Hello,

We build inspection equipment to order, each machine for a single customer. Water companies keep asking for a drone that can inspect sewers and tunnels where people should not walk. Please design us a tunnel inspection quadcopter with a float ring. We expect to build about 25 a year.

It will fly along pipes and tunnels from 1 m bore upwards, with 150 mm free on each side at its widest when centred. It films ahead by its own light, and must know its distance from walls, roof and floor, as there is no satellite signal. It will brush walls, land on concrete or in a round invert at up to 1 m/s, and settle on water. There the blades must stay at least 75 mm above the surface, and one tear in the float must not sink it. Anything that sticks out should take an accidental push of 10 N. The operator catches it from behind and lifts it out, hand clear of the blades.

It must fly on the packs we own: four-cell, 14.8 V, 6 Ah (89 Wh), 150 by 50 by 40 mm, 580 g, with XT90 plugs. We want ten minutes in the air, at an average draw of 400 W. Ready to fly it may weigh 3.2 kg, and it rides whole on a van shelf 850 long, 750 wide and 350 mm high.

Expect drips, spray and dirty water, but no diving. We only enter gas-tested tunnels, so no explosion rating is needed. Our fitters repair it with hand tools.

We have a general workshop with machine tools, sheet-metal and woodworking machines, welding and several kinds of printer, and the usual outside suppliers for castings, mouldings, rubber, composites, coatings, electronics and stock parts.

Regards

The designer's answer:

**Loads from a wet tunnel**

The design mass is 2.5 kg. Adding up the pieces and leads gives nearer 2.9 kg, still to be weighed, so I size for 2.9 kg, or 28.4 N. A 1 m/s landing brings 0.5 × 2.9 × 1² = 1.45 J. The other cases are a 10 N push on whatever sticks out, and the whole weight hanging from the operator's hand.

**Propeller size against the bore**

The shelf would allow 280 mm propellers, with the craft 736 mm wide. That leaves only 132 mm a side in a 1 m bore. With 254 mm propellers, motors 270 mm apart and the ring around them, the width is 657 mm and 171 mm stays free. Neighbouring discs clear each other by 270 − 254 = 16 mm. The smaller discs cost some flight time.

**Rotors under the frame**

The housing is 150 mm wide over its side bosses, and the front discs reach to 8 mm from the centre line, so they overlap in plan. Rotors on top would have to clear the housing's roof, 287 mm above the floor, on masts some 70 mm tall. I hang the motors under the corners instead. The blades sweep about 136 mm above the floor, below deck and boards. The housing then shades part of the front discs' inflow, and that loss must be measured.

**Four tubes in a square**

An X of four arms has fewer joints, but each corner carries two legs, 160 mm from the motor in two directions. In a round invert four legs share the landing at up to 74 N each (worked below). On a diagonal arm one such leg acts 113 mm off the arm's axis, a twist of 8.4 N m. A clamp with two M3 screws holds about 2.8 N m on a 12 mm tube (2 × 1,170 N × 0.2 × 6 mm). In a square, each outrigger lies in line with one frame tube, which takes its load in bending.

The tubes are carbon, 12 × 1 mm. Milled 6061 mounts and saddles clamp them, with a 1 mm gap so that the screws grip the tube. At 0.35 N m the saddle's crown is estimated at 255 MPa against a yield of 276. Thread friction alone can vary the screws' pull by more than that margin, so they need a torque driver and the crown must be made thicker.

**Outriggers and legs**

Outriggers are carbon, 6 × 1 mm. With 127 mm from mount to leg and a modulus of about 100 GPa, each gives 7.5 N/mm. Ignoring the foam's give, eight of them stop 1.45 J at √(2 × 1450 × 60) = 417 N, or 52 N each. Four give 74 N each. At 600 MPa one breaks at about 80 N. That margin is thin, and a landing on two legs could break one, so each rod is bonded and can be warmed and drawn out.

The legs are 2 mm 7075-T6. Carbon plate would be lighter, but aluminium bends before it breaks and its laser-cut edges are easily smoothed. The deck is 2 mm carbon plate, because in aluminium it would weigh about 135 g, 60 g more. Its edges are broken and sealed with epoxy. It carries off little heat, so each rear speed controller under it has a finned heat sink of 3 g; their temperature is to be measured.

**A float that is also the bumper**

Separate floats under the motors would leave the sides bare. A ring of 65 mm foam, 2,085 mm long, displaces 6.9 litres and meets a flat wall 65 mm before the blades could. Solid foam of 150 kg/m³ would weigh 1.04 kg; as a tube with a 4 mm wall it weighs 0.24 kg. Light solid foam of 30 kg/m³ weighs about as much and cannot flood, but dents and tears more easily on concrete.

A tube can flood, so four bulkheads divide it into chambers of 1.3 litres. With one lost, 5.6 litres remain for 2.9 kg. Afloat on the whole ring, the water stands about 29 mm up and the lowest blade edges are some 100 mm above it.

Three 2 mm wires guard each corner above the foam. They lie 134 to 146 mm up, level with the blade tips and just above, so they stop a wall or a hand but not a thin root from below. Between the legs only a rod runs above the foam, and a hand could reach the blades under it. Guards for both gaps must be worked out before release.

**Thrust and torque**

| Each rotor | Needed | Available |
|---|---|---|
| Hover thrust | 7.1 N | 11.8 N at 8,700 rpm |
| Hover torque | 0.12 N m | 0.15 N m rated |
| Full-thrust torque | 0.19 N m | 0.19 N m peak, at 18 A |

Full thrust is 47 N, 1.7 times the weight; 240 mm propellers would give 50 N. The motors are bought 900 rpm/V outrunners driving directly, with two 684 ball bearings each. A reducer would add mass and a wet gear for no gain.

With 240 mm propellers hover would take 444 W, and 80 per cent of 89 Wh would last 9.6 minutes. With 254 mm it takes about 444 × 240 / 254 = 420 W, or 28 A at 14.8 V, and the same charge lasts 10.2 minutes.

**Balance and the boom**

The housing sits ahead of centre and the pack 160 mm behind it. The centre of mass still lies about 10 mm aft, so the rear motors work some 7 per cent harder than the average.

A 16 mm carbon boom runs aft from a pylon as the handle. Its grip begins 248 mm behind the centre, outside the rotor discs; the boom's underside is about 100 mm above the blades there and 70 mm at its tip. The fork's bolt, at 0.18 N m over the drag of its lock nut, pulls with about 300 N, enough when new to hold 28 N along the boom by friction (2 × 300 × 0.2 = 120 N). The nylon fork creeps and slackens the bolt, so the grip left after months of use is to be tested. With 10 N sideways at the tip, the pylon is estimated at 35 MPa of an allowed 42. A separate tail bar keeps walls off the rear.

**Seeing and measuring**

Seven rangefinders look to the left and right (both turned 25° forward), diagonally forward on each side, ahead, astern and up. The one that looks astern stands 75 mm to the left of the boom, as under it only about 19 mm would be left for fingers. A flow sensor with an altimeter looks down beside its own lamp. Two 3 W lamps flank the camera in spun aluminium bowls, because a nylon shell would hold their heat in.

**Making 25 a year**

Brackets, housing and straps are sintered PA12. They have skewed sockets, thin walls and left and right hands, and 25 a year does not justify moulds. Flat pieces are cut from sheet, which asks for one thickness and openings straight through. Tubes, motors, electronic modules and screws are bought; the power board and the sensor hub are made to our own layout.

**Power and leads**

The XT90 plug isolates the pack. It feeds an 80 A fuse and four 25 A outlets, one for each speed controller. Four drives at 18 A and about 3 A for the rest make 75 A. Regulators supply 12 V to computer, radio and lamps, and 5 V to the flight controller and sensors. Each rangefinder has its own resetting fuse, so a shorted lead leaves the flight controller running. Leads are tied to deck and tubes so that none sags into a rotor, and enter the housing through slit grommets.

The power board is varnished after soldering, with its sockets masked. The pack rides in a sleeve of 0.1 mm clear polyurethane film, welded shut behind and closed round the leads with self-fusing silicone tape. A torn sleeve is replaced. The balance plug stays outside for charging, and is wrapped in the same tape before each flight.

**Assembly and service**

Tubes go into the mounts against shoulders. Plates and deck square the frame before any clamp is closed. Guards, legs, brackets and boards follow, then housing, pylon and nose. The foam ring is joined from two halves and strapped to the legs. The pack and the propellers go on last, and only then is the pack plugged in. Legs, straps, motors and cover come off with hand tools.

**Check against the brief**

- Shelf: met, 753 × 657 × 316 mm on 850 × 750 × 350.
- Side clearance: met, 171 mm with the ring at the bore's centre, and √(500² − 125²) − 328 = 156 mm with the whole craft centred in height, against 150.
- Mass: met on the 2.9 kg estimate, against 3.2; to be weighed.
- Ten minutes: 10.2 on paper, but a more cautious estimate gives 7 × 254 / 240 = 7.4, so I count it as missed. Flight time and draw must be measured.
- 400 W: missed, 420 W in hover. The weight must fall to 2.9 × (400 / 420)^⅔ = 2.8 kg. The carbon deck saves about 60 g, of which heat sinks, larger propellers and the pack's sleeve take back some 15. Which other pieces can give the last 50 g, and whatever the new guards and thicker parts add, is still to be worked out.
- Owned packs: met, with room for 150 × 50 × 40 mm and an XT90 socket.
- Blades over water: met, about 100 mm against 75.
- One tear: stays afloat by volume; the list is to be tested, and whether the blades then keep their 75 mm. A torn length must be patched.
- Brushing walls and landing at 1 m/s: to be tested, above all in a slimy round invert, whose walls could push the legs inward until they bend. On two legs the landing is missed: √(2 × 1450 × 15) / 2 = 104 N each, against 80. Thicker outriggers are also stiffer and raise that force, so outriggers, legs and the clamps on the frame tubes must be sized together for both cases, at some cost in mass.
- 10 N push: pylon within its limit by estimate; the rest to be tested.
- Lifting from behind: grip clear of the blades, with about 55 mm for fingers between the boom and the guard rod under it. With the hand against the collar the weight acts some 0.28 m ahead of it, about 8 N m on the wrist if the craft is held level; the lift is to be tested.
- Distances and lighting: provided on every side named; to be tested in a tunnel.
- Drips and spray: to be tested. Wiring, the sleeved pack and the varnished power board lie in the open.
- Hand-tool repair: met for screwed pieces; bonded rods also need heat, and a new motor's leads must be soldered.
- The pack has no cut-off of its own, so the flight controller is set to land at 14.0 V, 3.5 V a cell.
- Stop: missed. No contactor backs up the software stop, so the receiver must be able to cut the speed controllers' signals itself, past the flight controller. Still to be worked out is a gate in the four signal leads that obeys the receiver's stop channel, yet does not drop the craft when the radio link fades in a tunnel.
- 25 a year: no piece needs a mould; not costed.

**Not yet safe to catch**

Release waits for stop, guards, outriggers, legs, clamps and weight. None of these changes is in the model that follows. By the cautious estimate it would even then fly only 7 × 444 / 400 = 7.8 minutes: would the buyer accept that?

design.py (build123d, millimetres) builds the pieces and their assembly, and ends with product, the parts list, where each made piece names the folder of its shop programs. Its other words: bodies: what moves as one, the first standing still; joins: how the copies of a body hold; joints: a tree, each at 0 in the pose drawn; cables: drawn only; order: each copy with the way it comes from, and how far; show: about six seconds of the product at work; yearly: how many are made in a year; spec: the ratings, loads, sizes and flows of such a product; drives: what moves each axis; balances: it walks, flies, swims or balances. Part 1 of 4:

FILE: design.py
"""Tunnel inspection quadcopter with a foam float ring. x forward, y to the left, z up."""

import math

from build123d import *


# Frame: four tubes in a square, a motor at each corner
MOTOR_XY, FRAME_Z = 135, 174
TUBE_D, TUBE_WALL = 12, 1
TUBE_STOP, TUBE_PLUG_T, TUBE_PLUG_L = 18.5, 1, 7  # a tube's plug bears on a shoulder this far from the motor's axis
ROD_D, ROD_WALL, OUTRIGGER_WALL, DROOP = 6, 0.5, 1, 5
REACH = 160  # from a motor's axis to its two legs, and the radius of the ring's corners
LEG_LINE = MOTOR_XY + REACH
PLATE_T = 2

# Holes
M3, M3_CLEAR, M3_PLATE, M2_CLEAR, INSERT_HOLE = 3, 3.4, 3.2, 2.4, 4
PILOT, SMALL_PILOT, SMALL_CLEAR = 2.3, 1.7, 2.5  # for the tapping screws 2.9 and 2.2
PILOT_DEPTH, SMALL_DEPTH = 9, 6
BOND_GAP = 0.3  # play of a bonded rod in a sintered socket
SOCKET_D = 9
LEAD_IN, DRILL_POINT = 0.4, 0.3  # the point of a drill, in diameters

# Saddles and motor mounts
SADDLE_W, SADDLE_L, SADDLE_H, SADDLE_TOP, SADDLE_BOLTS, CLAMP_GAP = 24, 8, 8, 9, 18, 1
MOUNT_WEB, MOUNT_GUSSET, MOUNT_POCKET, MOUNT_FLOOR, MOUNT_TOP, MOUNT_FILLET = 26, 15, 34, 2, 2.5, 4.5
MOUNT_SADDLE, BOSS_W, BOSS_REACH, ROD_START, ROD_SEAT = 24, 9, 33, 20, 6.1
WING_CLAMP_X, WING_CLAMP_L, WING_CLAMP_D, WING_BOLT, WING_LUG = 62, 14, 16, 11, 4  # its bolt stands this far inboard of the rail
DRAIN_D, DRAIN_Z, DRAIN_BEARINGS, RECESS_D, RECESS_DEPTH = 3, -4.4, (45, 225), 10, 0.6
MOUNT_ARM = MOUNT_SADDLE + SADDLE_L / 2
PLATE_HOLES_R, PLATE_NOSE_R, PLATE_ARM, KEY_HOLE = 8, 20, 30, 6

# Motor: outrunner 2814, measured down from its mounting face
MOTOR_D, MOTOR_L, BASE_D, BASE_T = 35, 26, 33, 4.5
BOOT_W, BOOT_REACH = 9, 20  # where the phase leads leave the base
MOTOR_HOLES = (19, 25)  # standard pattern of 35 mm outrunners, four M3
STATOR_D, STATOR_L, STATOR_TOP, YOKE_D, STEM_D, TEETH, TOOTH_W = 28, 14, 7, 16, 12, 12, 2.4  # laminations of 0.2 mm silicon steel
POLES, AIR_GAP, MAGNET_T, BELL_TOP, BELL_END, BELL_VENTS = 14, 0.3, 1.5, 5.5, 23.5, 6  # N42SH magnets in a steel ring
SHAFT_D, BEARING_D, BEARING_W, BEARING_TOPS = 4, 9, 4, (2, 17)  # ball bearing 684
INNER_RING_D, CLIP_GROOVE, CLIP_T = 5.6, 3.2, 0.6
STUD_D, STUD_L, KEY_D, KEY_FLATS, KEY_L = 6, 18, 8, 6.6, 3  # M6 propeller stud

# Propeller: radius, chord and thickness of the blade's sections
PROP_D, PROP_PITCH, HUB_D, HUB_H, ROOT_ANGLE = 254, 115, 18, 8, 24
BLADE = [(7, 10, 3.6), (20, 18, 3.2), (40, 27, 2.8), (65, 29, 2.3), (90, 23, 1.8), (110, 15, 1.3), (PROP_D / 2, 7, 0.9)]
WASHER_T = 1.6

# Legs, and the guards between them
LEG_TOP, LEG_FOOT, LEG_TOP_W, LEG_FOOT_W = 164, 68, 26, 16
LEG_SCREW_Z, LEG_SCREWS, FOOT_BOLT_Z, LEG_RAIL = 155, 16, 74, 4
LEG_WINDOWS = [(81, 91), (97, 131), (134, 147)]
LEG_FACE = REACH - PLATE_T / 2
BLOCK_T, BLOCK_WEB, BLOCK_LOW, BLOCK_TOP, SOCKET_L, ROD_END = 10, 3, 149, 171, 28, 156
BLOCK_LIP, BLOCK_BOSS, GUSSET_T, GUSSET_L = 2, 7, 1.6, 24
GUARD_Z, GUARD_INSET, GUARD_STOP = 168, 5, 6
SLEEVE_D, SLEEVE_L = 8, 165
WIRE_D, WIRE_R, WIRE_Z, WIRE_PITCH, WIRE_START, WIRE_TAIL, WIRE_GRIP = 2, 155, 140, 5.5, 13, 16, 12
GUARD_END_H, GUARD_BAND_H, GUARD_BAND_T, GUARD_CHEEK_T, SPACER_ANGLES, SPACER_W = 16, 10, 2.5, 3, (32, 58), 4.5

# Float
FOAM_D = 65
FOAM_WALL = 4  # a noodle of 30 kg/m3 is nearly solid; in foam of 150 kg/m3 it is a tube that holds air
STRAP_T, STRAP_W, STRAND_W, LUG_T, STRAP_BITE = 1.2, 18, 2.6, 2, 0.5
STRAP_EYE, STRAP_SLOTS = (12, 36), (44, 172)  # degrees from the top
STRAP_SEAT_R = FOAM_D / 2 - STRAP_BITE
RING_Z = STRAP_SEAT_R + STRAP_T
PLUG_D, PLUG_L = FOAM_D - 2 * FOAM_WALL, 12

# Tail bumper, measured along its rods from the rear motors
TAIL_Z, TAIL_SLOPE, TAIL_BACK, TAIL_FRONT, TAIL_GRIP = 191, 2, 284, 105, 16
TAIL_D, TAIL_SOCKET_D = 8, 11
ELBOW_L, ELBOW_BAR_L, ELBOW_R, ELBOW_STOP = 28, 20, 6, 7
TAIL_SLEEVE_D, TAIL_SLEEVE_L, CLIP_W, CLIP_FOOT_W = 10, 228, 22, 8

# Deck. Heights of what stands on it are taken from its top face
DECK_Z = FRAME_Z + SADDLE_TOP
DECK_TOP = DECK_Z + PLATE_T
DECK_EDGE = [(-196, 25), (-156, 25), (-150, 46), (-120, 46), (-114, 25), (-74, 25), (-67, 30), (-51, 30), (-16, 80), (-20, 104), (-26, 112), (-24, 120), (12, 120), (54, 136), (68, 135),
             (74, 126), (108, 66), (114, 45), (171, 44), (174, 61), (184, 61), (187, 42), (208, 37)]
DECK_WINDOWS = [[(14, 44), (14, 106), (57, 121), (74, 63), (60, 58), (54, 51)], [(80, 45), (81, 64), (68, 121), (100, 64), (104, 45)]]
DECK_LIGHTENING = [[(-9, 35), (-9, 70), (6, 70), (6, 41)], [(-9, 84), (-13, 113), (3, 113), (6, 84)], [(-43, 30), (-16, 68), (-16, 30)]]
DECK_CUTOUTS = [(-165, 50, 36), (-104, 52, 36), (-35, 46, 42), (17, 38, 54), (85, 64, 72), (141, 36, 64), (183, 38, 46)]  # x, length, width
COIL_TIE_AT, COIL_BAR, COIL_R, TIE_SLOT = (179, 59), 4, 11, (5, 2)  # the ear to which a front rangefinder's spare lead is tied
SUPPLY_TIE_AT, SUPPLY_BAR = (90, 40.5), 9  # the bar under which a front drive's supply is tied
STRUT_TIE_AT, STRUT_BEARING, TRAY_TIE_AT, SIGNAL_BAR = (74, 77), 105, (-100, 21.5), 8  # where a front drive's signal lead and the rear rangefinder's lead are tied
DECK_R, CROSS_SADDLE_Y, ACCESS_D, EDGE_BREAK = 3, 40, 8, 0.3

# Battery, 4 cells
BATTERY_X, BATTERY_L, BATTERY_W, BATTERY_H, CELLS, CELL_SEAM = -160, 150, 50, 40, 4, 1.6
PAD_X, PAD_L, PAD_T, PAD_LAP = -141, 112, 3, 1
STOP_PAD, BATTERY_STOP_T, BATTERY_STOP_H = (46, 18, 2), 2.4, 22
BAND_X, BAND_W, BAND_T, BAND_SLOT = -132, 20, 1.5, (22, 3)

# Power board and drives
BOARD_T = 1.6
POWER_X, POWER_L, POWER_W, POWER_HOLES, POWER_LIFT = -34, 64, 56, (56, 48), 6
CARRIER_T, CARRIER_GAP, CARRIER_POST, CHEEK_T, CHEEK_L = 1, 0.6, 7, 1.5, 28
XT90_AT, XT90_PITCH, XT90_HOLE, XT90_SIZE = (23, 0), 10.9, 4.8, (21, 10.4, 18)  # AMASS XT90
XT90_TURN, XT30_TURNS, KEY_CHAMFER = 270, (180, 0, 0, 180), 1.5  # a socket's chamfered end is minus, and lies toward -x before it is turned
XT30_AT, XT30_PITCH, XT30_HOLE, XT30_SIZE = [(13, 22), (-13, 22), (-13, -22), (13, -22)], 5, 1.8, (10.2, 5.2, 8)  # AMASS XT30
AUX_AT, SENSE_AT, PLUG_H, SOCKET_H = [(27, 16), (27, -16)], (-27.5, 0), 8, 3.5
ESC_Y, ESC_L, ESC_W, ESC_H = 80, 32, 16, 8
REGULATOR_L, REGULATOR_W, REGULATOR_H, SINK_SIZE, SINK_Y = 44, 24, 12, (12, 14, 23), 94
TIE_W, TIE_T, TIE_HEAD, RAIL_TIE_X, WING_TIE_X, LEAD_D, PHASE_D, SUPPLY_D, BEND_R = 3.6, 1, (5, 5, 3.5), 88, -40, 1.6, 2, 2.4, 6

# Rangefinders and their brackets
RANGER_W, RANGER_H, RANGER_T, RANGER_BODY, RANGER_EARS, EAR_T = 35, 21, 13, 25, 30, 2
BRACKET_T, SEAT_T, RIB_W, FOOT_T, CORNER_FACE, CORNER_RISE, CORNER_FOOT_W = 6, 1.6, 7, 5, 30, 19, 18
RANGER_LEAD_HOLE = 7  # passes the lead's plug
SIDE_FACE, SIDE_TURN, SIDE_SCREWS = (-11, 119), 25, [(-20, 113), (8, 109)]
SIDE_START, SIDE_X, SIDE_W, SIDE_H, SIDE_KNEE, SIDE_CHAMFER = 60, -2, 28, 17, 108, 2  # the block on each wing: its inner end, and where its roof levels out
CLIP_L, FRONT_CLIP, REAR_CLIP, REAR_ASIDE = 12, (24, 24), (8, 28), 75  # inboard of and above the guard rod; the rear one stands left of the boom, clear of the hand, and looks over the tail bar
FLOW_X, FLOW_SIZE = 44, (16, 36, 6)
FLOOR_LAMP_Y, FLOOR_LAMP_D, FLOOR_LAMP_H = 27, 16, 8  # lights what the flow sensor sees

# Pylon and boom
PYLON_X0, PYLON_X1, PYLON_Y, PYLON_H, PYLON_BAR, PYLON_R = 2, 33, 42, 72, 4, 5
PYLON_FEET_Y, PYLON_FOOT, PYLON_SCREWS, RADIO_Z, RADIO_WEB = 35, 7, (9, 27), 52, (12, 2)
PYLON_POST, FRONT_BEAM_LOW, REAR_BEAM_LOW, REAR_BEAM_TOP = 7, 58, 65, 76  # the posts along x, and the beams that carry stem and prop
STEM, STEM_W, PROP_L = [(29, 68), (33, 68), (33, 74), (17, 110), (6, 108)], 12, 6
BOOM_ROOT, BOOM_SLOPE, BOOM_D, BOOM_WALL, BOOM_L = (16, 0, 114.5), 12, 16, 0.5, 406
FORK_BOLT, FORK_R, FORK_FRONT, FORK_BRIDGE, FORK_W, FORK_GAP, FORK_SOCKET = (-6, 121.5), 7.5, 19, 2, 24, 14, (20, 30)
FORK_GRIP, FORK_PLAY, FORK_DROP = 8, 0.3, 0.1  # a land at the socket's slit mouth grips the boom; the bore behind it has play, and lies lower against the boom's sag
SHELF_AT, DOME_SIZE, DOME_WALL, DOME_SKIRT, DOME_EYE, DOME_SCREWS = (15, 34, 113), (42, 19), 1, 5, (25, 12), 29
SHELF_DRAIN_AT, SHELF_DRAIN_D = (8, 14), 6  # outboard of the top rangefinder, so that they drip clear of the radio
COLLAR_AT, COLLAR_D, COLLAR_L, COLLAR_CHAMFER, COLLAR_BORE = 248, 20, 22, 1.5, 16.1
CAP_H, CAP_SPIGOT_D, CAP_SPIGOT_L, CAP_BORE, CAP_DRAIN = 4, 14.9, 10, 12, 2
AERIAL_AT, AERIAL_D, AERIAL_L, AERIAL_HEAD, AERIAL_SOCKET = (-13, 44), 6, 56, (16, 22), 12
RADIO_AT, RADIO_SIZE = (17, 4), (22, 48, 11)

# Housing: plan, and facets as a point with the bearing and elevation of its normal
HOUSING_PLAN = [(38, 40), (54, 65), (148, 65), (189, 40)]
HOUSING_TOP, WALL, COVER_WALL, FLOOR_Z, SEAM_Z, FLANGE_W, FLANGE_T = 102, 1.2, 1, 2, 21, 5, 2
FACETS = [((125, 0, 102), 0, 60), ((105, 61, 102), 90, 30), ((80, 61, 102), 135, 28), ((125, 61, 102), 50, 34), ((74, 0, 102), 180, 80), ((38, 0, 76), 180, 18),
          ((189, 0, 46), 0, 22), ((54, 65, 40), 147, 9)]
# Hollows in its back: the floor's point, its fall aft and outward, its outline, and the lean of its walls
HOLLOWS = [((72, 0, 97), 0, 0, [(-50, -16), (0, -29), (0, 29), (-50, 16)], 40),
           ((62, 0, 91), 22, 0, [(-36, -7), (0, -19), (0, 19), (-36, 7)], 40),
           ((74, 54, 89), 14, 12, [(-46, -24), (0, 0), (-6, 24), (-46, 24)], 25)]
HOLLOW_DEPTH, BOSS_ROOT, SKIRT_GAP = 24, 3, 0.6
GILL_AT, GILL, GILL_DEPTH, GILL_BEVEL = (48, 51.5, 56), [(-6, -19), (6, -19), (6, 12), (-6, 17)], 3.5, 40
GASKET_T, GASKET_GAP, STOP_D, PILLAR_D, HEAD_ROOM, SCREW_SEAT = 3, 2, 6, 10, 6.5, 4
COVER_SCREWS, BASE_SCREWS = [(47, 41), (120, 58), (180, 37)], [(66, 52), (168, 28)]
TOP_X, TOP_L, TOP_W, TOP_T, TOP_SCREWS = 104, 40, 118, 1, (30, 106)
RIDGE_X, RIDGE_W, RIDGE_L, RIDGE_H = 80, 7, 74, 3
# Each side has a raised, bevelled boss with a dish in it: the outline of its face, and of the dish's floor
BOSS_FACE, BOSS_H, BOSS_BEVEL = [(73, 18), (124, 18), (136, 34), (134, 66), (117, 86), (82, 86), (68, 74), (62, 46)], 10, 30
DISH_FLOOR, DISH_DEPTH, DISH_BEVEL = [(83, 28), (114, 28), (120, 37), (119, 60), (110, 71), (87, 71), (79, 65), (75, 47)], 8, 42
BAR_AT, BAR_SIZE, PIP_AT, PIP_D, PIP_H, PANEL_T = (100, 82), (14, 4), (72, 72), 4, 1.5, 1.5
BROW_X, BROW_SIZE, BROW_CHAMFER = 156, (60, 46), 8
LED_AT, BUTTON_X, LED_D, BUTTON_D = (96, 34), 166, 10, 12
GROMMET_Y, GROMMET_Z, GROMMET_HOLE, GROMMET_D = 20, 11, 10, 13
GROMMET_WAYS, GROMMET_WAY_R, FRONT_WAYS = 7, 2.8, (0, 2, 5)
VENTS, VENT_L, VENT_W, VENT_PITCH, VENT_Z, MESH_SIZE = 4, 52, 3, 7, 42, (60, 32, 0.2)
CONTROLLER_X, CONTROLLER_W, STACK_HOLES, DAMPER_Z, DAMPER_H = 75, 38, 30.5, 10, 8  # 30.5 mm flight stack
HUB_L, HUB_W, HUB_HOLES, HUB_Z = 44, 80, (36, 72), 38
HUB_PLUGS = {"supply": (-16, -25), "right": (-16, -12), "rear": (-16, 0), "top": (-16, 12), "left": (-16, 24), "front right": (16, -24), "light": (16, -12),
             "front": (16, 0), "button": (16, 12), "front left": (16, 24), "controller": (0, -34)}  # JST GH
COMPUTER_X, COMPUTER_SIZE, COMPUTER_HOLES, COMPUTER_Z = 137, (63, 87), (55, 79), 10
COMPUTER_PLUGS, COMPUTER_PLUG_Z = {"left lamp": (25, 17), "camera": (25, -5), "right lamp": (25, -17)}, 14  # JST GH, entered from above
RECEIVER_AT, RECEIVER_SIZE = (88, -50), (28, 14, 6)

# Nose and camera pod
NOSE_X0, NOSE_X1, NOSE_Y, NOSE_T, NOSE_H, NOSE_SCREW = 193, 215, 37, 2, 60, (200, 31)
POD_Z, POD_W, POD_H, POD_L, POD_R, POD_FLOOR, POD_WALL, POD_RIM = 37, 92, 30, 22, 11, 1.5, 1.2, 2.5
CAMERA_ROOM, CAMERA_R, POD_SCREW_Y, CAMERA_SCREWS, POD_GASKET_T, POD_GAP = 40, 4.5, 27, 18, 2, 1.35
BARREL_D, BARREL_L, WINDOW_D, WINDOW_T, WINDOW_LAND, WINDOW_SUNK = 26, 25, 23, 1.5, 2, 0.5
LOBE_AT, LOBE_D, LOBE_L, LOBE_T, LOBE_FLAT, LOBE_RIM = (60, 15), 30, 19, 0.8, 14, 15  # the lamps' bowls: across and above the pod's axis; their rims ahead of its back
BEZEL_T, BEZEL_L, ARM_W, ARM_T = 1.2, 6, 20, 6
CAMERA_LEAD_HOLE, LAMP_LEAD_HOLE, NOSE_LEAD_AT = 8, 5, (202, 30)  # each passes its lead's JST GH plug
NOSE_CHAMFER, FLUE_X, FLUE_SIZE = 7, 205, (34, 6)
BREATHER_Z, BREATHER_HOLE, BREATHER_SIZE = 6, 2, (8, 0.3)

LOW = (Align.CENTER, Align.CENTER, Align.MIN)
HIGH = (Align.CENTER, Align.CENTER, Align.MAX)
CUT = Mode.SUBTRACT
SIDES = (1, -1)
UP, DOWN, AHEAD, ASTERN, LEFT, RIGHT = (0, 0, 1), (0, 0, -1), (1, 0, 0), (-1, 0, 0), (0, 1, 0), (0, -1, 0)


def polar(r, angle):
    return r * math.cos(math.radians(angle)), r * math.sin(math.radians(angle))


def both(points):
    """Each (x, y) and its twin on the right side."""
    return [(x, side * y) for x, y in points for side in SIDES]


def closed(half):
    """A whole outline from its left half, which runs from rear to front."""
    return [(x, -y) for x, y in half] + half[::-1]


def pattern(dx, dy, x=0):
    """The corners of a rectangle about (x, 0)."""
    return both([(x + dx / 2, dy / 2), (x - dx / 2, dy / 2)])


def facing(point, way):
    return Plane(point, z_dir=way).location


def block(xs, ys, zs, mode=Mode.ADD):
    with Locations((sum(xs) / 2, sum(ys) / 2, sum(zs) / 2)):
        Box(*(abs(b - a) for a, b in (xs, ys, zs)), mode=mode)


def rounds(points, z, d, height, mode=Mode.ADD):
    """Upright bosses or holes from the level z; a negative height goes down."""
    with Locations(*[(x, y, z) for x, y in points]):
        Cylinder(d / 2, abs(height), align=LOW if height > 0 else HIGH, mode=mode)


def along(place, d, start, end, mode=Mode.ADD):
    """A boss or hole on the z axis of a place."""
    with Locations(place * Pos(0, 0, start)):
        Cylinder(d / 2, end - start, align=LOW, mode=mode)


def socket(place, d, mouth, bottom):
    """The bore for a bonded rod, with its lead-in, on the z axis of a place."""
    r, inward = (d + BOND_GAP) / 2, math.copysign(1, bottom - mouth)
    along(place, 2 * r, min(mouth, bottom), max(mouth, bottom), CUT)
    with Locations(place * facing((0, 0, mouth), (0, 0, inward))):
        Cone(r + LEAD_IN, r, LEAD_IN, align=LOW, mode=CUT)


def tube(d, bore, length):
    with BuildPart() as part:
        with BuildSketch():
            Circle(d / 2)
            Circle(bore / 2, mode=CUT)
        extrude(amount=length)
    return part.part


def turned(profile):
    """A round piece from its half section, as (radius, z)."""
    with BuildPart() as part:
        with BuildSketch(Plane.XZ):
            Polygon(*profile, align=None)
        revolve(axis=Axis.Z)
    return part.part


def other_hand(piece):
    with BuildPart() as part:
        add(piece)
        mirror(about=Plane.XZ, mode=Mode.REPLACE)
    return part.part


# ---------------------------------------------------------------- frame
# Tubes and rods are stock carbon fibre tube, bought cut to length.
FRAME_TUBE_L = 2 * (MOTOR_XY - TUBE_STOP - TUBE_PLUG_T)
GUARD_ROD_L = 2 * (MOTOR_XY - GUARD_STOP)
TAIL_ROD_L = TAIL_BACK - ELBOW_STOP + TAIL_FRONT
TAIL_BAR_L = 2 * (MOTOR_XY - ELBOW_STOP)
ROD_BORE, OUTRIGGER_BORE = ROD_D - 2 * ROD_WALL, ROD_D - 2 * OUTRIGGER_WALL

# About a motor's axis, with the front left corner's bearings
MOUNT_SADDLES = [Pos(0, -MOUNT_SADDLE), Pos(-MOUNT_SADDLE, 0) * Rot(0, 0, 90)]
SADDLE_HOLES = [(side * SADDLE_BOLTS / 2, 0) for side in SIDES]
MOUNT_BOLTS = [tuple((seat * Pos(*hole)).position)[:2] for seat in MOUNT_SADDLES for hole in SADDLE_HOLES]
MOTOR_SCREWS = [polar(MOTOR_HOLES[k % 2] / 2, 45 + 90 * k) for k in range(4)]
SLOT_R, SLOT_L = sum(MOTOR_HOLES) / 4, (MOTOR_HOLES[1] - MOTOR_HOLES[0]) / 2
KEY_HOLES = [polar(SLOT_R, 45 + 90 * k) for k in range(4)]
PLATE_HOLES = [polar(PLATE_HOLES_R, 90 * k) for k in range(4)]
OUTRIGGER_AXIS = Rot(-90 - DROOP, 0, 0)
ARMS = [Rot(0, 0, 0), Rot(0, 0, -90)]
DRAINS = [facing((0, 0, DRAIN_Z), (*polar(1, bearing), 0)) for bearing in DRAIN_BEARINGS]
ROD_MOUTH = BOSS_REACH / polar(1, DROOP)[0]


def make_frame_tube():
    return tube(TUBE_D, TUBE_D - 2 * TUBE_WALL, FRAME_TUBE_L)


def make_outrigger():
    return tube(ROD_D, OUTRIGGER_BORE, ROD_END - ROD_START)


def make_guard_rod():
    return tube(ROD_D, ROD_BORE, GUARD_ROD_L)


def make_guard_sleeve():
    return tube(SLEEVE_D, ROD_D + BOND_GAP, SLEEVE_L)


def saddle(hole, height):
    """Half of a tube clamp; the tube runs along y through the origin."""
    with BuildPart() as half:
        with BuildSketch(Plane.XY.offset(CLAMP_GAP / 2)):
            RectangleRounded(SADDLE_W, SADDLE_L, 2)
            with Locations(*SADDLE_HOLES):
                Circle(hole / 2, mode=CUT)
        extrude(amount=height - CLAMP_GAP / 2)
        along(Rot(90, 0, 0), TUBE_D, -SADDLE_L, SADDLE_L, CUT)
    return half.part


def make_upper_saddle():
    """Tapped through: the clamp's screws come from below, those of the plate from above."""
    return saddle(M3, SADDLE_TOP)


def make_lower_saddle():
    return saddle(M3_CLEAR, SADDLE_H)


def make_wing_clamp():
    """Slit collar round a rail, which runs along x. Its lugs lie toward -y under the wing's tip, whose bolt draws them shut."""
    reach = WING_BOLT + WING_LUG + 1
    with BuildPart() as clamp:
        with BuildSketch(Plane.YZ):
            Circle(WING_CLAMP_D / 2)
            Polygon((-reach, -WING_LUG), (0, -WING_LUG), (0, SADDLE_TOP), (-reach, SADDLE_TOP), align=None)
            Circle(TUBE_D / 2, mode=CUT)
            Rectangle(reach, CLAMP_GAP, align=(Align.MAX, Align.CENTER), mode=CUT)
        extrude(amount=WING_CLAMP_L / 2, both=True)
        chamfer(clamp.edges().filter_by(Axis.Z).group_by(Axis.Y)[0], DECK_R)
        rounds([(0, -WING_BOLT)], -WING_LUG, M3_CLEAR, WING_LUG + SADDLE_TOP, CUT)
    return clamp.part


def mount_outline():
    """Two sockets toward +x and +y, two clamp arms toward -x and -y, and gussets between them."""
    boss, arm = BOSS_W / 2, SADDLE_W / 2
    half = [(boss, MOUNT_WEB - boss), (boss, BOSS_REACH), (-boss, BOSS_REACH), (-boss, MOUNT_WEB - boss), (arm - MOUNT_WEB, arm), (-MOUNT_ARM, arm), (-MOUNT_ARM, -arm), (-MOUNT_GUSSET, -arm)]
    with BuildSketch() as outline:
        Polygon(*half, *[(y, x) for x, y in half[::-1]], align=None)
        fillet([v for v in outline.vertices() if math.hypot(v.X, v.Y) < MOUNT_WEB], MOUNT_FILLET)
        fillet([v for v in outline.vertices() if math.hypot(v.X, v.Y) > BOSS_REACH], 2)
    return outline.sketch


def motor_slots():
    """They take the motor turned either way, so that its leads face their controller at every corner."""
    with BuildSketch() as slots:
        with PolarLocations(SLOT_R, 4, 45):
            SlotCenterToCenter(SLOT_L, M3_CLEAR)
    return slots.sketch


def make_motor_mount():
    """Cup that roofs the motor's bearing and drains sideways, with the lower halves of two tube clamps and two outrigger sockets."""
    with BuildPart() as mount:
        with BuildSketch(Plane.XY.offset(-SADDLE_H)):
            add(mount_outline())
        extrude(amount=SADDLE_H + MOUNT_TOP)
        for arm in ARMS:
            with Locations(arm * Pos(0, -TUBE_STOP - MOUNT_ARM / 2, -CLAMP_GAP / 2)):
                Box(2 * MOUNT_ARM, MOUNT_ARM, SADDLE_H, align=LOW, mode=CUT)
            along(arm * facing((0, 0, 0), RIGHT), TUBE_D, TUBE_STOP, MOUNT_ARM, CUT)
            along(arm * OUTRIGGER_AXIS, ROD_SEAT, ROD_START, BOSS_REACH + 1, CUT)
            with Locations(arm * OUTRIGGER_AXIS * Pos(0, 0, ROD_MOUTH - LEAD_IN)):
                Cone(ROD_SEAT / 2, ROD_SEAT / 2 + 2 * LEAD_IN, 2 * LEAD_IN, align=LOW, mode=CUT)
        rounds([(0, 0)], MOUNT_FLOOR - SADDLE_H, MOUNT_POCKET, 2 * SADDLE_H, CUT)
        for drain in DRAINS:
            along(drain, DRAIN_D, 0, MOUNT_WEB, CUT)
        rounds([(0, 0)], -SADDLE_H, RECESS_D, RECESS_DEPTH, CUT)
        with BuildSketch(Plane.XY.offset(-SADDLE_H)):
            add(motor_slots())
        extrude(amount=MOUNT_FLOOR, mode=CUT)
        rounds(MOUNT_BOLTS, -SADDLE_H, M3_CLEAR, SADDLE_H, CUT)
    return mount.part


def make_mount_plate():
    """Gusset over the two saddles of a corner, with holes through which a key reaches the motor's screws."""
    side, nose = SADDLE_W / 2 + 1, PLATE_NOSE_R
    with BuildPart() as plate:
        with BuildSketch() as outline:
            Polygon((nose, -side / 2), (nose, side / 2), (side / 2, nose), (-side / 2, nose), (-nose, side), (-PLATE_ARM, side), (-PLATE_ARM, -side), (-side, -PLATE_ARM),
                    (side, -PLATE_ARM), (side, -nose), align=None)
            fillet(outline.vertices(), DECK_R)
        extrude(amount=PLATE_T)
        rounds(MOUNT_BOLTS, 0, M3_CLEAR, PLATE_T, CUT)
        rounds(KEY_HOLES, 0, KEY_HOLE, PLATE_T, CUT)
        rounds(PLATE_HOLES, 0, SMALL_CLEAR, PLATE_T, CUT)
    return plate.part


DECK_SADDLES = [Pos(x, y) for x, y in pattern(2 * MOTOR_XY, 2 * CROSS_SADDLE_Y)]
DECK_BOLTS = [tuple((seat * Pos(*hole)).position)[:2] for seat in DECK_SADDLES for hole in SADDLE_HOLES]
POWER_BOLTS = pattern(*POWER_HOLES, POWER_X)
WING_BOLTS = both([(WING_CLAMP_X, MOTOR_XY - WING_BOLT)])
PYLON_FEET = both([(x, PYLON_FEET_Y) for x in PYLON_SCREWS])
SIDE_FEET = both(SIDE_SCREWS)


def deck_blank():
    """Battery tray, centre deck with its two trussed wings, and the floor under the housing."""
    with BuildPart() as deck:
        with BuildSketch() as outline:
            Polygon(*closed(DECK_EDGE), align=None)
            for window in DECK_WINDOWS + DECK_LIGHTENING:
                Polygon(*window[::-1], align=None, mode=CUT)
                Polygon(*[(x, -y) for x, y in window], align=None, mode=CUT)
            fillet(outline.vertices(), DECK_R)
            for x, length, width in DECK_CUTOUTS:
                with Locations((x, 0)):
                    RectangleRounded(length, width, 2 * DECK_R, mode=CUT)
            with Locations(*both([(BAND_X, (BATTERY_W + BAND_SLOT[1]) / 2)])):
                SlotOverall(BAND_SLOT[0] + BAND_SLOT[1], BAND_SLOT[1], mode=CUT)
            with Locations(*both([(COIL_TIE_AT[0], COIL_TIE_AT[1] - (COIL_BAR + TIE_SLOT[1]) / 2)])):
                RectangleRounded(*TIE_SLOT, 0.5, mode=CUT)
        extrude(amount=PLATE_T)
        rounds(DECK_BOLTS + WING_BOLTS + POWER_BOLTS + PYLON_FEET + both(BASE_SCREWS + [NOSE_SCREW]), 0, M3_CLEAR, PLATE_T, CUT)
        rounds(SIDE_FEET, 0, SMALL_CLEAR, PLATE_T, CUT)
        rounds(both(COVER_SCREWS[::2]), 0, ACCESS_D, PLATE_T, CUT)
    return deck.part


def make_deck():
    """Its outline, windows and slots are broken on both faces, so that no edge cuts a hand or chafes a lead."""
    with BuildPart() as deck:
        add(deck_blank())
        chamfer([edge for edge in deck.edges().filter_by(Plane.XY) if not edge.is_closed], EDGE_BREAK)
    return deck.part


# ---------------------------------------------------------------- legs and guards
def leg_half_width(z):
    return (LEG_FOOT_W + (LEG_TOP_W - LEG_FOOT_W) * min((z - LEG_FOOT) / (BLOCK_LOW - LEG_FOOT), 1)) / 2


LEG_HOLES = [(side * LEG_SCREWS / 2, LEG_SCREW_Z - LEG_FOOT) for side in SIDES] + [(0, FOOT_BOLT_Z - LEG_FOOT)]


def make_leg():
    """Tapered plate with a short window over a long one, and an eye above its foot bolt; y runs up from the foot."""
    with BuildPart() as leg:
        with BuildSketch() as outline:
            levels = (LEG_FOOT, BLOCK_LOW, LEG_TOP)
            Polygon(*[(leg_half_width(z), z - LEG_FOOT) for z in levels], *[(-leg_half_width(z), z - LEG_FOOT) for z in levels[::-1]], align=None)
            for low, high in LEG_WINDOWS:
                Polygon(*[(side * (leg_half_width(z) - LEG_RAIL), z - LEG_FOOT) for side, z in ((1, low), (1, high), (-1, high), (-1, low))], align=None, mode=CUT)
            fillet(outline.vertices(), 2)
        extrude(amount=PLATE_T)
        rounds(LEG_HOLES, 0, M3_CLEAR, PLATE_T, CUT)
    return leg.part


def leg_block(hand):
    """Joins outrigger, guard rod and leg. The origin is the leg's top inner edge, y points outward."""
    outrigger = Pos(0, -LEG_FACE, FRAME_Z - LEG_TOP) * OUTRIGGER_AXIS
    guard = facing((0, -GUARD_INSET, GUARD_Z - LEG_TOP), (hand, 0, 0))
    screws = [facing((side * LEG_SCREWS / 2, 0, LEG_SCREW_Z - LEG_TOP), RIGHT) for side in SIDES]
    half, low, root = LEG_TOP_W / 2, BLOCK_LOW - LEG_TOP, GUARD_Z - LEG_TOP - SOCKET_D / 2
    with BuildPart() as part:
        block((-hand * SOCKET_D / 2, hand * half), (-BLOCK_T, PLATE_T), (-1, BLOCK_TOP - LEG_TOP))
        chamfer(part.edges().group_by(Axis.Z)[-1], 2)
        block((-half, half), (-BLOCK_WEB, PLATE_T), (low, BLOCK_LIP))
        block((-half, half), (0, PLATE_T), (low, 0), CUT)
        with BuildSketch(Plane.XZ):
            with Locations((0, LEG_SCREW_Z - LEG_TOP)):
                SlotCenterToCenter(LEG_SCREWS, BLOCK_BOSS)
        extrude(amount=BLOCK_T)
        with BuildSketch(Plane.YZ):
            Polygon((0, low), (0, -BLOCK_WEB), (-GUSSET_L, -BLOCK_WEB), (-GUSSET_L, -SOCKET_D / 2 - 1), (-BLOCK_WEB, low), align=None)
        extrude(amount=GUSSET_T, both=True)
        with BuildSketch(Plane.XY.offset(root + 1)):
            Polygon(*[(0, -GUARD_INSET), (0, -GUSSET_L), (hand * GUSSET_L, -GUARD_INSET)][::hand], align=None)
        extrude(amount=GUSSET_T)
        along(outrigger, SOCKET_D, LEG_FACE - SOCKET_L, LEG_FACE - 1)
        along(guard, SOCKET_D, 0, SOCKET_L)
        socket(outrigger, ROD_D, LEG_FACE - SOCKET_L, ROD_END)
        socket(guard, ROD_D, SOCKET_L, GUARD_STOP)
        for screw in screws:
            along(screw, PILOT, 0, BLOCK_T, CUT)
    return part.part


def make_left_leg_block():
    return leg_block(-1)


def make_right_leg_block():
    return leg_block(1)


WIRE_TANGENT = Rot(0, 0, WIRE_START) * Pos(WIRE_R, 0)
WIRE_LEVELS = (-WIRE_PITCH, 0, WIRE_PITCH)


def make_guard_wire():
    """An arc about the rotor's axis, with a straight tail at each end."""
    with BuildPart() as wire:
        with BuildLine() as path:
            arc = CenterArc((0, 0), WIRE_R, WIRE_START, 90 - 2 * WIRE_START)
            first = Line(arc @ 0 - (arc % 0) * WIRE_TAIL, arc @ 0)
            Line(arc @ 1, arc @ 1 + (arc % 1) * WIRE_TAIL)
        with BuildSketch(Plane(first @ 0, z_dir=first % 0)):
            Circle(WIRE_D / 2)
        sweep(path=path.wire())
    return wire.part


def make_right_guard_end():
    """Takes the tails of three wires. Its cheek lies against the leg's edge, and its band across the leg's head under both screws."""
    mouth, edge, head, outer = WIRE_GRIP - WIRE_TAIL, LEG_TOP_W / 2 + BOND_GAP, LEG_SCREW_Z - WIRE_Z, LEG_FACE + PLATE_T
    lips = [tuple((WIRE_TANGENT * Pos(side * SPACER_W / 2, mouth)).position)[:2] for side in SIDES]
    heel = (WIRE_TANGENT * Pos(-SPACER_W / 2, -WIRE_TAIL - GUARD_CHEEK_T)).position.X
    with BuildPart() as end:
        with BuildSketch():
            Polygon((heel + SPACER_W + 1, edge), *lips, (heel, edge), align=None)
        extrude(amount=GUARD_END_H / 2, both=True)
        with BuildSketch(Plane.XZ.offset(-edge)):
            Polygon((heel, -GUARD_END_H / 2), (heel + SPACER_W + 1, -GUARD_END_H / 2), (outer + GUARD_BAND_T, head - GUARD_BAND_H / 2), (outer + GUARD_BAND_T, head + GUARD_BAND_H / 2),
                    (LEG_FACE, head + GUARD_BAND_H / 2), (heel, GUARD_END_H / 2), align=None)
        extrude(amount=-GUARD_CHEEK_T)
        block((outer, outer + GUARD_BAND_T), (-LEG_TOP_W / 2, edge), (head - GUARD_BAND_H / 2, head + GUARD_BAND_H / 2))
        for z in WIRE_LEVELS:
            socket(WIRE_TANGENT * facing((0, 0, z), LEFT), WIRE_D, mouth, -WIRE_TAIL)
        for side in SIDES:
            along(facing((outer, side * LEG_SCREWS / 2, head), AHEAD), M3_CLEAR, 0, GUARD_BAND_T, CUT)
    return end.part


def make_left_guard_end():
    return other_hand(make_right_guard_end())


def make_guard_spacer():
    """Comb that is pushed over the three wires from outside."""
    with BuildPart() as spacer:
        with BuildSketch(Plane.XZ):
            RectangleRounded(SPACER_W, GUARD_END_H, 0.5)
            with Locations(*[(-SPACER_W / 2, z) for z in WIRE_LEVELS]):
                SlotCenterToCenter(SPACER_W, WIRE_D + BOND_GAP, mode=CUT)
        extrude(amount=SPACER_W / 2, both=True)
    return spacer.part


# ---------------------------------------------------------------- float
def make_float_length():
    """One side of the ring: closed-cell foam tube, set warm to half a corner at each end toward +y."""
    with BuildPart() as foam:
        with BuildLine() as path:
            Line((-MOTOR_XY, 0), (MOTOR_XY, 0))
            for side in SIDES:
                JernArc((side * MOTOR_XY, 0), (side, 0), REACH, side * 45)
        with BuildSketch(Plane(path.wire() @ 0, z_dir=path.wire() % 0)):
            Circle(FOAM_D / 2)
            Circle(FOAM_D / 2 - FOAM_WALL, mode=CUT)
        sweep(path=path.wire())
    return foam.part


def make_float_plug():
    """Foam bulkhead that lines up two lengths at their weld, and makes each a watertight chamber of its own"""
    with BuildPart() as plug:
        rounds([(0, 0)], 0, PLUG_D, PLUG_L)
    return plug.part


def make_float_strap():
    """Slotted band that is wrapped round the foam, which runs along x, and bites into it when its two lugs are bolted to a leg."""
    slot = (STRAP_W - 3 * STRAND_W) / 2
    bolt = FOOT_BOLT_Z - RING_Z
    with BuildPart() as strap:
        with BuildSketch(Plane.YZ):
            Circle(RING_Z)
            Rectangle(PLATE_T + 2 * LUG_T, bolt + 5, align=(Align.CENTER, Align.MIN))
            Circle(STRAP_SEAT_R, mode=CUT)
            Rectangle(PLATE_T, bolt + 5, align=(Align.CENTER, Align.MIN), mode=CUT)
        extrude(amount=STRAP_W / 2, both=True)
        chamfer(strap.edges().filter_by(Axis.Y).group_by(Axis.Z)[-1], 4)
        windows = [(0, STRAP_W - 2 * STRAND_W - 2, STRAP_EYE)] + [(side * (slot + STRAND_W) / 2, slot, STRAP_SLOTS) for side in SIDES]
        for x, width, (start, end) in windows:
            for first in (start, -end):
                with BuildSketch(Plane(Rot(first + 90, 0, 0))):
                    with Locations((x, STRAP_SEAT_R)):
                        Rectangle(width, 4 * STRAP_T)
                revolve(axis=Axis.X, revolution_arc=end - start, mode=CUT)
        along(facing((0, 0, bolt), LEFT), M3_CLEAR, -STRAP_W, STRAP_W, CUT)
    return strap.part


# ---------------------------------------------------------------- tail bumper
TAIL_AXIS = Rot(0, 90 - TAIL_SLOPE, 0)


def make_tail_rod():
    return tube(TAIL_D, TAIL_D - 2 * ROD_WALL, TAIL_ROD_L)


def make_tail_bar():
    return tube(ROD_D, ROD_BORE, TAIL_BAR_L)


def make_tail_sleeve():
    return tube(TAIL_SLEEVE_D, ROD_D + BOND_GAP, TAIL_SLEEVE_L)


def make_tail_elbow():
    with BuildPart() as elbow:
        with BuildLine() as path:
            FilletPolyline((ELBOW_L, 0), (0, 0), (0, ELBOW_BAR_L), radius=ELBOW_R)
        with BuildSketch(Plane.YZ.offset(ELBOW_L)):
            Circle(TAIL_SOCKET_D / 2)
        sweep(path=path.wire())
        socket(facing((0, 0, 0), AHEAD), TAIL_D, ELBOW_L, ELBOW_STOP)
        socket(facing((0, 0, 0), LEFT), ROD_D, ELBOW_BAR_L, ELBOW_STOP)
    return elbow.part


def make_tail_clip():
    """Carries a tail rod over a rear mount plate."""
    axis = Pos(0, 0, TAIL_Z - DECK_TOP) * TAIL_AXIS
    with BuildPart() as clip:
        with BuildSketch():
            RectangleRounded(CLIP_FOOT_W, CLIP_W, 2)
        extrude(amount=FOOT_T)
        along(axis, TAIL_SOCKET_D, -CLIP_W / 2, CLIP_W / 2)
        socket(axis, TAIL_D, -CLIP_W / 2, CLIP_W)
        rounds(PLATE_HOLES[1::2], 0, SMALL_PILOT, BRACKET_T, CUT)
    return clip.part


# ---------------------------------------------------------------- rangefinder brackets
RANGER_HOLES = [(side * RANGER_EARS / 2, 0) for side in SIDES]


def looking(point, bearing):
    """The place of an upright rangefinder's back."""
    return Plane(point, x_dir=(*polar(1, bearing + 90), 0), z_dir=(*polar(1, bearing), 0)).location


def ranger_seat(place):
    """The pad behind a rangefinder, on a T of ribs that takes its two screws."""
    with BuildSketch(Plane(place)) as pad:
        Rectangle(RANGER_W + 1, RANGER_H + 1)
        chamfer(pad.vertices().group_by(Axis.Y)[-1], 2)
    extrude(pad.sketch, amount=-SEAT_T)
    with BuildSketch(Plane(place)) as ribs:
        Rectangle(RANGER_W + 1, RIB_W)
        Rectangle(RIB_W, RANGER_RISE, align=(Align.CENTER, Align.MAX))
    extrude(ribs.sketch, amount=-BRACKET_T)
    for hole in RANGER_HOLES:
        along(place * Pos(*hole), SMALL_PILOT, -BRACKET_T, 0, CUT)


def ranger_bosses(place):
    """Behind a wall that carries a rangefinder: the bosses for its screws, and the way for its lead."""
    for hole in RANGER_HOLES:
        along(place * Pos(*hole), BRACKET_T - 1, -BRACKET_T, 0)
        along(place * Pos(*hole), SMALL_PILOT, -BRACKET_T, 0, CUT)
    along(place, RANGER_LEAD_HOLE, -BRACKET_T, 0, CUT)


RANGER_RISE = (RANGER_H + 1) / 2
CORNER_SEAT = looking((*polar(CORNER_FACE, 45), CORNER_RISE), 45)
SIDE_SEATS = [looking((SIDE_FACE[0], side * SIDE_FACE[1], RANGER_RISE + WALL), side * (90 - SIDE_TURN)) for side in SIDES]
FRONT_SEAT, REAR_SEAT = (looking((0, -inboard, rise), 90) for inboard, rise in (FRONT_CLIP, REAR_CLIP))
SHELF_SEAT = Pos(*SHELF_AT)
REGULATOR_Y = SIDE_START + REGULATOR_L / 2


def make_corner_bracket():
    """Stands on a front mount plate and looks out along the diagonal."""
    half = CORNER_FOOT_W / 2
    with BuildPart() as bracket:
        with BuildSketch(Plane(Rot(0, 0, 45))):
            Polygon(*closed([(1, half), (half + 2, half), (CORNER_FACE, half / 2)]), align=None)
        extrude(amount=FOOT_T)
        with BuildSketch(Plane(Rot(0, 0, 45) * Rot(90, 0, 0))):
            Polygon((CORNER_FACE - 2.5 * BRACKET_T, FOOT_T), (CORNER_FACE, FOOT_T), (CORNER_FACE, CORNER_RISE), (CORNER_FACE - BRACKET_T, CORNER_RISE), align=None)
        extrude(amount=RIB_W / 2, both=True)
        ranger_seat(CORNER_SEAT)
        rounds(PLATE_HOLES[:2], 0, SMALL_PILOT, FOOT_T, CUT)
        rounds(KEY_HOLES[:1], 0, KEY_HOLE, FOOT_T, CUT)
    return bracket.part


def side_block(wall):
    """The outside of a wing's block, or with a wall the room in it, which is open inboard and under the regulator."""
    seat, half, top = SIDE_SEATS[0], RANGER_W / 2 + 0.5 + WALL, 2 * (RANGER_RISE + WALL)
    hood = [tuple((seat * Pos(x, 0, z)).position)[:2] for x, z in ((-half, RANGER_T), (half, RANGER_T), (half, -BRACKET_T))]
    with BuildPart() as part:
        with BuildSketch():
            Polygon((SIDE_X - SIDE_W / 2, SIDE_START - wall), (SIDE_X + SIDE_W / 2, SIDE_START - wall), *hood, align=None)
            if wall:
                offset(amount=-wall, kind=Kind.INTERSECTION)
        extrude(amount=top - wall)
        split(bisect_by=Plane((0, SIDE_START, SIDE_H), z_dir=(0, SIDE_H - top, SIDE_KNEE - SIDE_START)).offset(-wall), keep=Keep.BOTTOM)
        if wall:
            split(bisect_by=Plane(seat).offset(-SEAT_T), keep=Keep.BOTTOM)
        chamfer([edge for edge in part.edges() if min(v.Z for v in edge.vertices()) > 1 and abs((edge % 0).Y) > 0.8], SIDE_CHAMFER - wall / 2)
        if wall:
            block((-MOTOR_XY, MOTOR_XY), (SIDE_START + REGULATOR_L + 1, MOTOR_XY), (0, wall), CUT)
    return part.part


def make_left_side_bracket():
    """One block along the wing: it covers a regulator, whose heat sink stands through its roof, hoods a rangefinder in its slanted end, and takes a tail rod."""
    axis, seat = Pos(-MOTOR_XY, MOTOR_XY, TAIL_Z - DECK_TOP) * TAIL_AXIS, SIDE_SEATS[0]
    mouth, end = TAIL_FRONT - TAIL_GRIP, TAIL_FRONT + BRACKET_T
    with BuildPart() as bracket:
        add(side_block(0))
        along(axis, TAIL_SOCKET_D, mouth, end)
        with BuildSketch(Plane.XY.offset((axis * Pos(0, 0, TAIL_FRONT)).position.Z)):
            Polygon((mouth - MOTOR_XY + 2, MOTOR_XY), (SIDE_SCREWS[0][0] - 2, SIDE_KNEE), (end - MOTOR_XY, MOTOR_XY), align=None)
        extrude(amount=GUSSET_T, both=True)
        add(side_block(WALL), mode=CUT)
        rounds(SIDE_SCREWS, 0, BRACKET_T, SMALL_DEPTH + 1)
        with BuildSketch(Plane(seat)):
            RectangleRounded(RANGER_W + 1, RANGER_H + 1, 5)
        extrude(amount=2 * RANGER_T, mode=CUT)
        ranger_bosses(seat)
        with BuildSketch(Plane.XY.offset(REGULATOR_H)):
            with Locations((SIDE_X, SINK_Y)):
                RectangleRounded(SINK_SIZE[0] + 1, SINK_SIZE[1] + 1, 1.5)
        extrude(amount=SINK_SIZE[2], mode=CUT)
        socket(axis, TAIL_D, mouth, TAIL_FRONT)
        rounds(SIDE_SCREWS, 0, SMALL_PILOT, SMALL_DEPTH, CUT)
    return bracket.part


def make_right_side_bracket():
    return other_hand(make_left_side_bracket())


def guard_clip(seat):
    """Is bonded on the front or rear guard rod, which runs along x."""
    axis, half, rib, (_, face, rise) = facing((0, 0, 0), AHEAD), CLIP_L / 2, RIB_W / 2, seat.position
    with BuildPart() as clip:
        along(axis, SOCKET_D + 1, -half, half)
        block((-rib, rib), (face - BRACKET_T, 0), (-2, 4))
        block((-rib, rib), (face - BRACKET_T, face), (0, rise))
        ranger_seat(seat)
        socket(axis, ROD_D, half, -half)
    return clip.part


def make_front_guard_clip():
    return guard_clip(FRONT_SEAT)


def make_rear_guard_clip():
    return guard_clip(REAR_SEAT)


# ---------------------------------------------------------------- pylon and boom
BOOM_AXIS = Pos(*BOOM_ROOT) * Rot(0, -90 - BOOM_SLOPE, 0)  # z runs aft along the boom, x is up
AERIAL_SEAT = Pos(*AERIAL_AT, PYLON_H - AERIAL_SOCKET + WALL)  # upright, so that it radiates along the tunnel
FORK_AXIS = facing((FORK_BOLT[0], 0, FORK_BOLT[1]), LEFT)
DOME_HOLES = both([(0, DOME_SCREWS / 2)])
SHELF_DRAINS = [(side * SHELF_DRAIN_AT[0], SHELF_DRAIN_AT[1]) for side in SIDES]

def make_pylon():
    """Open frame round the radio. Over it, on a stem and a prop that two beams carry, stands the fork whose ears clamp the boom, with the top rangefinder's shelf on its left."""
    middle, length, bar, half = (PYLON_X0 + PYLON_X1) / 2, PYLON_X1 - PYLON_X0, PYLON_BAR, FORK_W / 2
    (bolt_x, bolt_z), (shelf_x, shelf_y, shelf_z), span = FORK_BOLT, SHELF_AT, PYLON_Y - PYLON_R
    with BuildPart() as pylon:
        with BuildSketch():
            with Locations((middle, 0)):
                RectangleRounded(length, 2 * PYLON_Y, PYLON_R)
                RectangleRounded(length - 2 * bar, 2 * (PYLON_Y - bar), PYLON_R - bar, mode=CUT)
        extrude(amount=PYLON_H)
        block((PYLON_X0, PYLON_X1), (-span, span), (0, PYLON_H - bar), CUT)
        for low, high in ((bar, RADIO_Z - bar), (RADIO_Z, PYLON_H - bar)):
            block((PYLON_X0 + PYLON_POST, PYLON_X1 - PYLON_POST), (-PYLON_Y, PYLON_Y), (low, high), CUT)
        block((PYLON_X1 - bar, PYLON_X1), (-span, span), (FRONT_BEAM_LOW, PYLON_H))
        with BuildSketch(Plane.YZ.offset(PYLON_X0)):
            beam = [(span, REAR_BEAM_LOW), (span, PYLON_H), (STEM_W / 2, REAR_BEAM_TOP)]
            Polygon(*beam, *[(-y, z) for y, z in beam[::-1]], align=None)
        extrude(amount=bar)
        for side in SIDES:
            block((PYLON_X0 + PYLON_R, PYLON_X1 - PYLON_R), (side * PYLON_FEET_Y, side * (PYLON_Y - 1)), (0, bar))
        rounds(PYLON_FEET, 0, PYLON_FOOT + 1, PILOT_DEPTH)
        block((middle - RADIO_WEB[0] / 2, middle + RADIO_WEB[0] / 2), (bar - PYLON_Y, PYLON_Y - bar), (RADIO_Z - RADIO_WEB[1], RADIO_Z))
        with BuildSketch(Plane.XZ):
            Polygon(*STEM, align=None)
        extrude(amount=STEM_W / 2, both=True)
        block((PYLON_X0, PYLON_X0 + PROP_L), (-STEM_W / 2, STEM_W / 2), (PYLON_H, STEM[-1][1]))
        with BuildSketch(Plane.XZ):
            with Locations((bolt_x, bolt_z)):
                Circle(FORK_R)
                Rectangle(FORK_FRONT - bolt_x, 2 * FORK_R, align=(Align.MIN, Align.CENTER))
        extrude(amount=half, both=True)
        block((bolt_x - 2 * FORK_R, FORK_BRIDGE), (-FORK_GAP / 2, FORK_GAP / 2), (bolt_z - FORK_R, bolt_z + FORK_R), CUT)
        along(BOOM_AXIS, FORK_SOCKET[0], -1, FORK_SOCKET[1])
        with Locations(SHELF_SEAT):
            Cylinder(DOME_SIZE[0] / 2, SEAT_T, align=HIGH)
        for x in (shelf_x - RANGER_LEAD_HOLE, shelf_x + RANGER_LEAD_HOLE - bar):
            with BuildSketch(Plane.YZ.offset(x)):
                Polygon((STEM_W / 2, shelf_z - 2 * bar), (shelf_y + bar, shelf_z - SEAT_T), (half, shelf_z - SEAT_T), (half, shelf_z + bar), (STEM_W / 2, shelf_z + bar), align=None)
            extrude(amount=GUSSET_T)
        block((shelf_x - RANGER_LEAD_HOLE, FORK_FRONT), (STEM_W / 2, shelf_y), (shelf_z - SEAT_T, shelf_z))
        ranger_bosses(SHELF_SEAT)
        with Locations(SHELF_SEAT):
            rounds(DOME_HOLES, 0, SMALL_CLEAR, -SEAT_T, CUT)
            rounds(SHELF_DRAINS, 0, SHELF_DRAIN_D, -SEAT_T, CUT)
        block((bolt_x - 2 * FORK_R, FORK_BRIDGE), (-CLAMP_GAP, CLAMP_GAP), (bolt_z - FORK_R - 1, bolt_z + FORK_R), CUT)
        along(BOOM_AXIS * Pos(-FORK_DROP, 0), BOOM_D + FORK_PLAY, 0, FORK_SOCKET[1] - FORK_GRIP, CUT)
        along(BOOM_AXIS, BOOM_D, FORK_SOCKET[1] - FORK_GRIP, FORK_SOCKET[1], CUT)
        with Locations(BOOM_AXIS * Pos(0, 0, FORK_SOCKET[1])):
            Cone(BOOM_D / 2, BOOM_D / 2 + LEAD_IN, LEAD_IN, align=HIGH, mode=CUT)
        along(FORK_AXIS, M3_CLEAR, -half, half, CUT)
        with BuildSketch(Plane.XY.offset(PYLON_H)):
            Polygon((AERIAL_AT[0], AERIAL_AT[1] + bar / 2), (AERIAL_AT[0], AERIAL_AT[1] - bar), (PYLON_X0 + 1, PYLON_Y - 3 * bar), (PYLON_X0 + bar, PYLON_Y - 1), align=None)
        extrude(amount=-bar)
        along(AERIAL_SEAT, SOCKET_D, -WALL, AERIAL_SOCKET - WALL)
        socket(AERIAL_SEAT, AERIAL_D, AERIAL_SOCKET - WALL, 0)
        along(AERIAL_SEAT, INSERT_HOLE, -WALL, 0, CUT)
        rounds(PYLON_FEET, 0, PILOT, PILOT_DEPTH, CUT)
    return pylon.part


def make_sensor_dome():
    """Round cap over the top rangefinder, with one slot for both its lenses; it drains by two holes in the shelf."""
    with BuildPart() as dome:
        with BuildSketch(Plane.XZ):
            for wall, mode in ((0, Mode.ADD), (DOME_WALL, CUT)):
                r, height = DOME_SIZE[0] / 2 - wall, DOME_SIZE[1] - wall
                with BuildLine():
                    EllipticalCenterArc((0, DOME_SKIRT), r, height - DOME_SKIRT, start_angle=0, arc_size=90)
                    Polyline((0, height), (0, 0), (r, 0), (r, DOME_SKIRT))
                make_face(mode=mode)
        revolve(axis=Axis.Z)
        for side in SIDES:
            block((-BRACKET_T / 2, BRACKET_T / 2), (side * (DOME_SCREWS - BRACKET_T) / 2, side * (DOME_SIZE[0] / 2 - DOME_WALL + 0.3)), (0, SMALL_DEPTH + 1))
        rounds(DOME_HOLES, 0, SMALL_PILOT, SMALL_DEPTH + 1, CUT)
        with BuildSketch(Plane.XY.offset(RANGER_T)):
            SlotOverall(*DOME_EYE)
        extrude(amount=DOME_SIZE[1], mode=CUT)
    return dome.part


def make_boom():
    return tube(BOOM_D, BOOM_D - 2 * BOOM_WALL, BOOM_L)


def make_boom_collar():
    r, bore, c = COLLAR_D / 2, COLLAR_BORE / 2, COLLAR_CHAMFER
    return turned([(bore, 0), (r - c, 0), (r, c), (r, COLLAR_L - c), (r - c, COLLAR_L), (bore, COLLAR_L)])


def make_boom_cap():
    """Its hollow spigot points up from the head's shoulder; the boom drains through the head."""
    r, spigot, bore, drain = BOOM_D / 2, CAP_SPIGOT_D / 2, CAP_BORE / 2, CAP_DRAIN / 2
    return turned([(drain, -CAP_H), (r, -CAP_H), (r, 0), (spigot, 0), (spigot, CAP_SPIGOT_L - LEAD_IN), (spigot - LEAD_IN, CAP_SPIGOT_L), (bore, CAP_SPIGOT_L), (bore, 0),
                   (drain, -DRILL_POINT * (CAP_BORE - CAP_DRAIN))])


# ---------------------------------------------------------------- housing
HOUSING_REAR, HOUSING_FRONT, HOUSING_Y = HOUSING_PLAN[0][0], HOUSING_PLAN[-1][0], HOUSING_PLAN[1][1]
COVER_Z = SEAM_Z + GASKET_GAP
TOP_HOLES = pattern(*TOP_SCREWS, TOP_X)
DAMPER_HOLES = pattern(STACK_HOLES, STACK_HOLES, CONTROLLER_X)
HUB_POSTS = pattern(*HUB_HOLES, CONTROLLER_X)
COMPUTER_POSTS = pattern(*COMPUTER_HOLES, COMPUTER_X)
GROMMET_SEATS = [Plane((x, side * GROMMET_Y, GROMMET_Z), x_dir=(0, side, 0), z_dir=AHEAD).location for x in (HOUSING_REAR, HOUSING_FRONT - WALL) for side in SIDES]
VENT_SEATS = [Pos(COMPUTER_X, 0, FLOOR_Z + WALL) * Rot(0, 0, 90), looking((HOUSING_REAR + COVER_WALL, 0, VENT_Z), 0)]  # inlet and outlet


def housing_plan(inset=0):
    with BuildSketch() as plan:
        Polygon(*closed(HOUSING_PLAN), align=None)
        if inset:
            offset(amount=-inset, kind=Kind.INTERSECTION)
    return plan.sketch


def housing_flange():
    """The rim on which base, gasket and cover meet."""
    with BuildSketch() as flange:
        add(housing_plan())
        add(housing_plan(FLANGE_W), mode=CUT)
        with Locations(*both(COVER_SCREWS)):
            Circle(PILLAR_D / 2)
    return flange.sketch


def vent(seat):
    """Slots through the wall behind a mesh."""
    with BuildSketch(Plane(seat)) as slots:
        with GridLocations(0, VENT_PITCH, 1, VENTS):
            SlotOverall(VENT_L, VENT_W)
    extrude(slots.sketch, amount=-WALL, mode=CUT)


def facet_normal(number, side=1):
    _, bearing, elevation = FACETS[number]
    flat, rise = polar(1, elevation)
    return Vector(*polar(flat, side * bearing), rise)


def on_roof(number, x):
    """The place on the centre line of a sloping facet; its x runs across the robot and its y up the slope."""
    (x0, _, z0), normal = FACETS[number][0], facet_normal(number)
    return Plane((x, 0, z0 - (x - x0) * normal.X / normal.Z), x_dir=(0, normal.X, 0), z_dir=normal).location


BROW_SEAT = on_roof(0, BROW_X)
DISH_Y = HOUSING_Y + BOSS_H - DISH_DEPTH
BUTTON_SEAT = on_roof(0, BUTTON_X) * Pos(0, 0, PANEL_T)  # between the rotors' discs, reached from ahead


def brow(inset=0):
    with BuildSketch() as pad:
        Rectangle(*[size - 2 * inset for size in BROW_SIZE])
        chamfer(pad.vertices(), BROW_CHAMFER - inset / 2)
    return pad.sketch


def bevelled(place, outline, depth, bevel, grow, mode=Mode.ADD):
    """A boss or a hollow whose small face is the outline on a place, and which widens behind it; grow moves all its faces outward."""
    lean = math.radians(bevel)
    with BuildSketch(Plane(place).offset(-depth)) as root:
        Polygon(*outline, align=None)
        offset(amount=depth * math.tan(lean) + grow / math.cos(lean), kind=Kind.INTERSECTION)
    extrude(root.sketch, amount=depth + grow, dir=Plane(place).z_dir, taper=bevel, mode=mode)
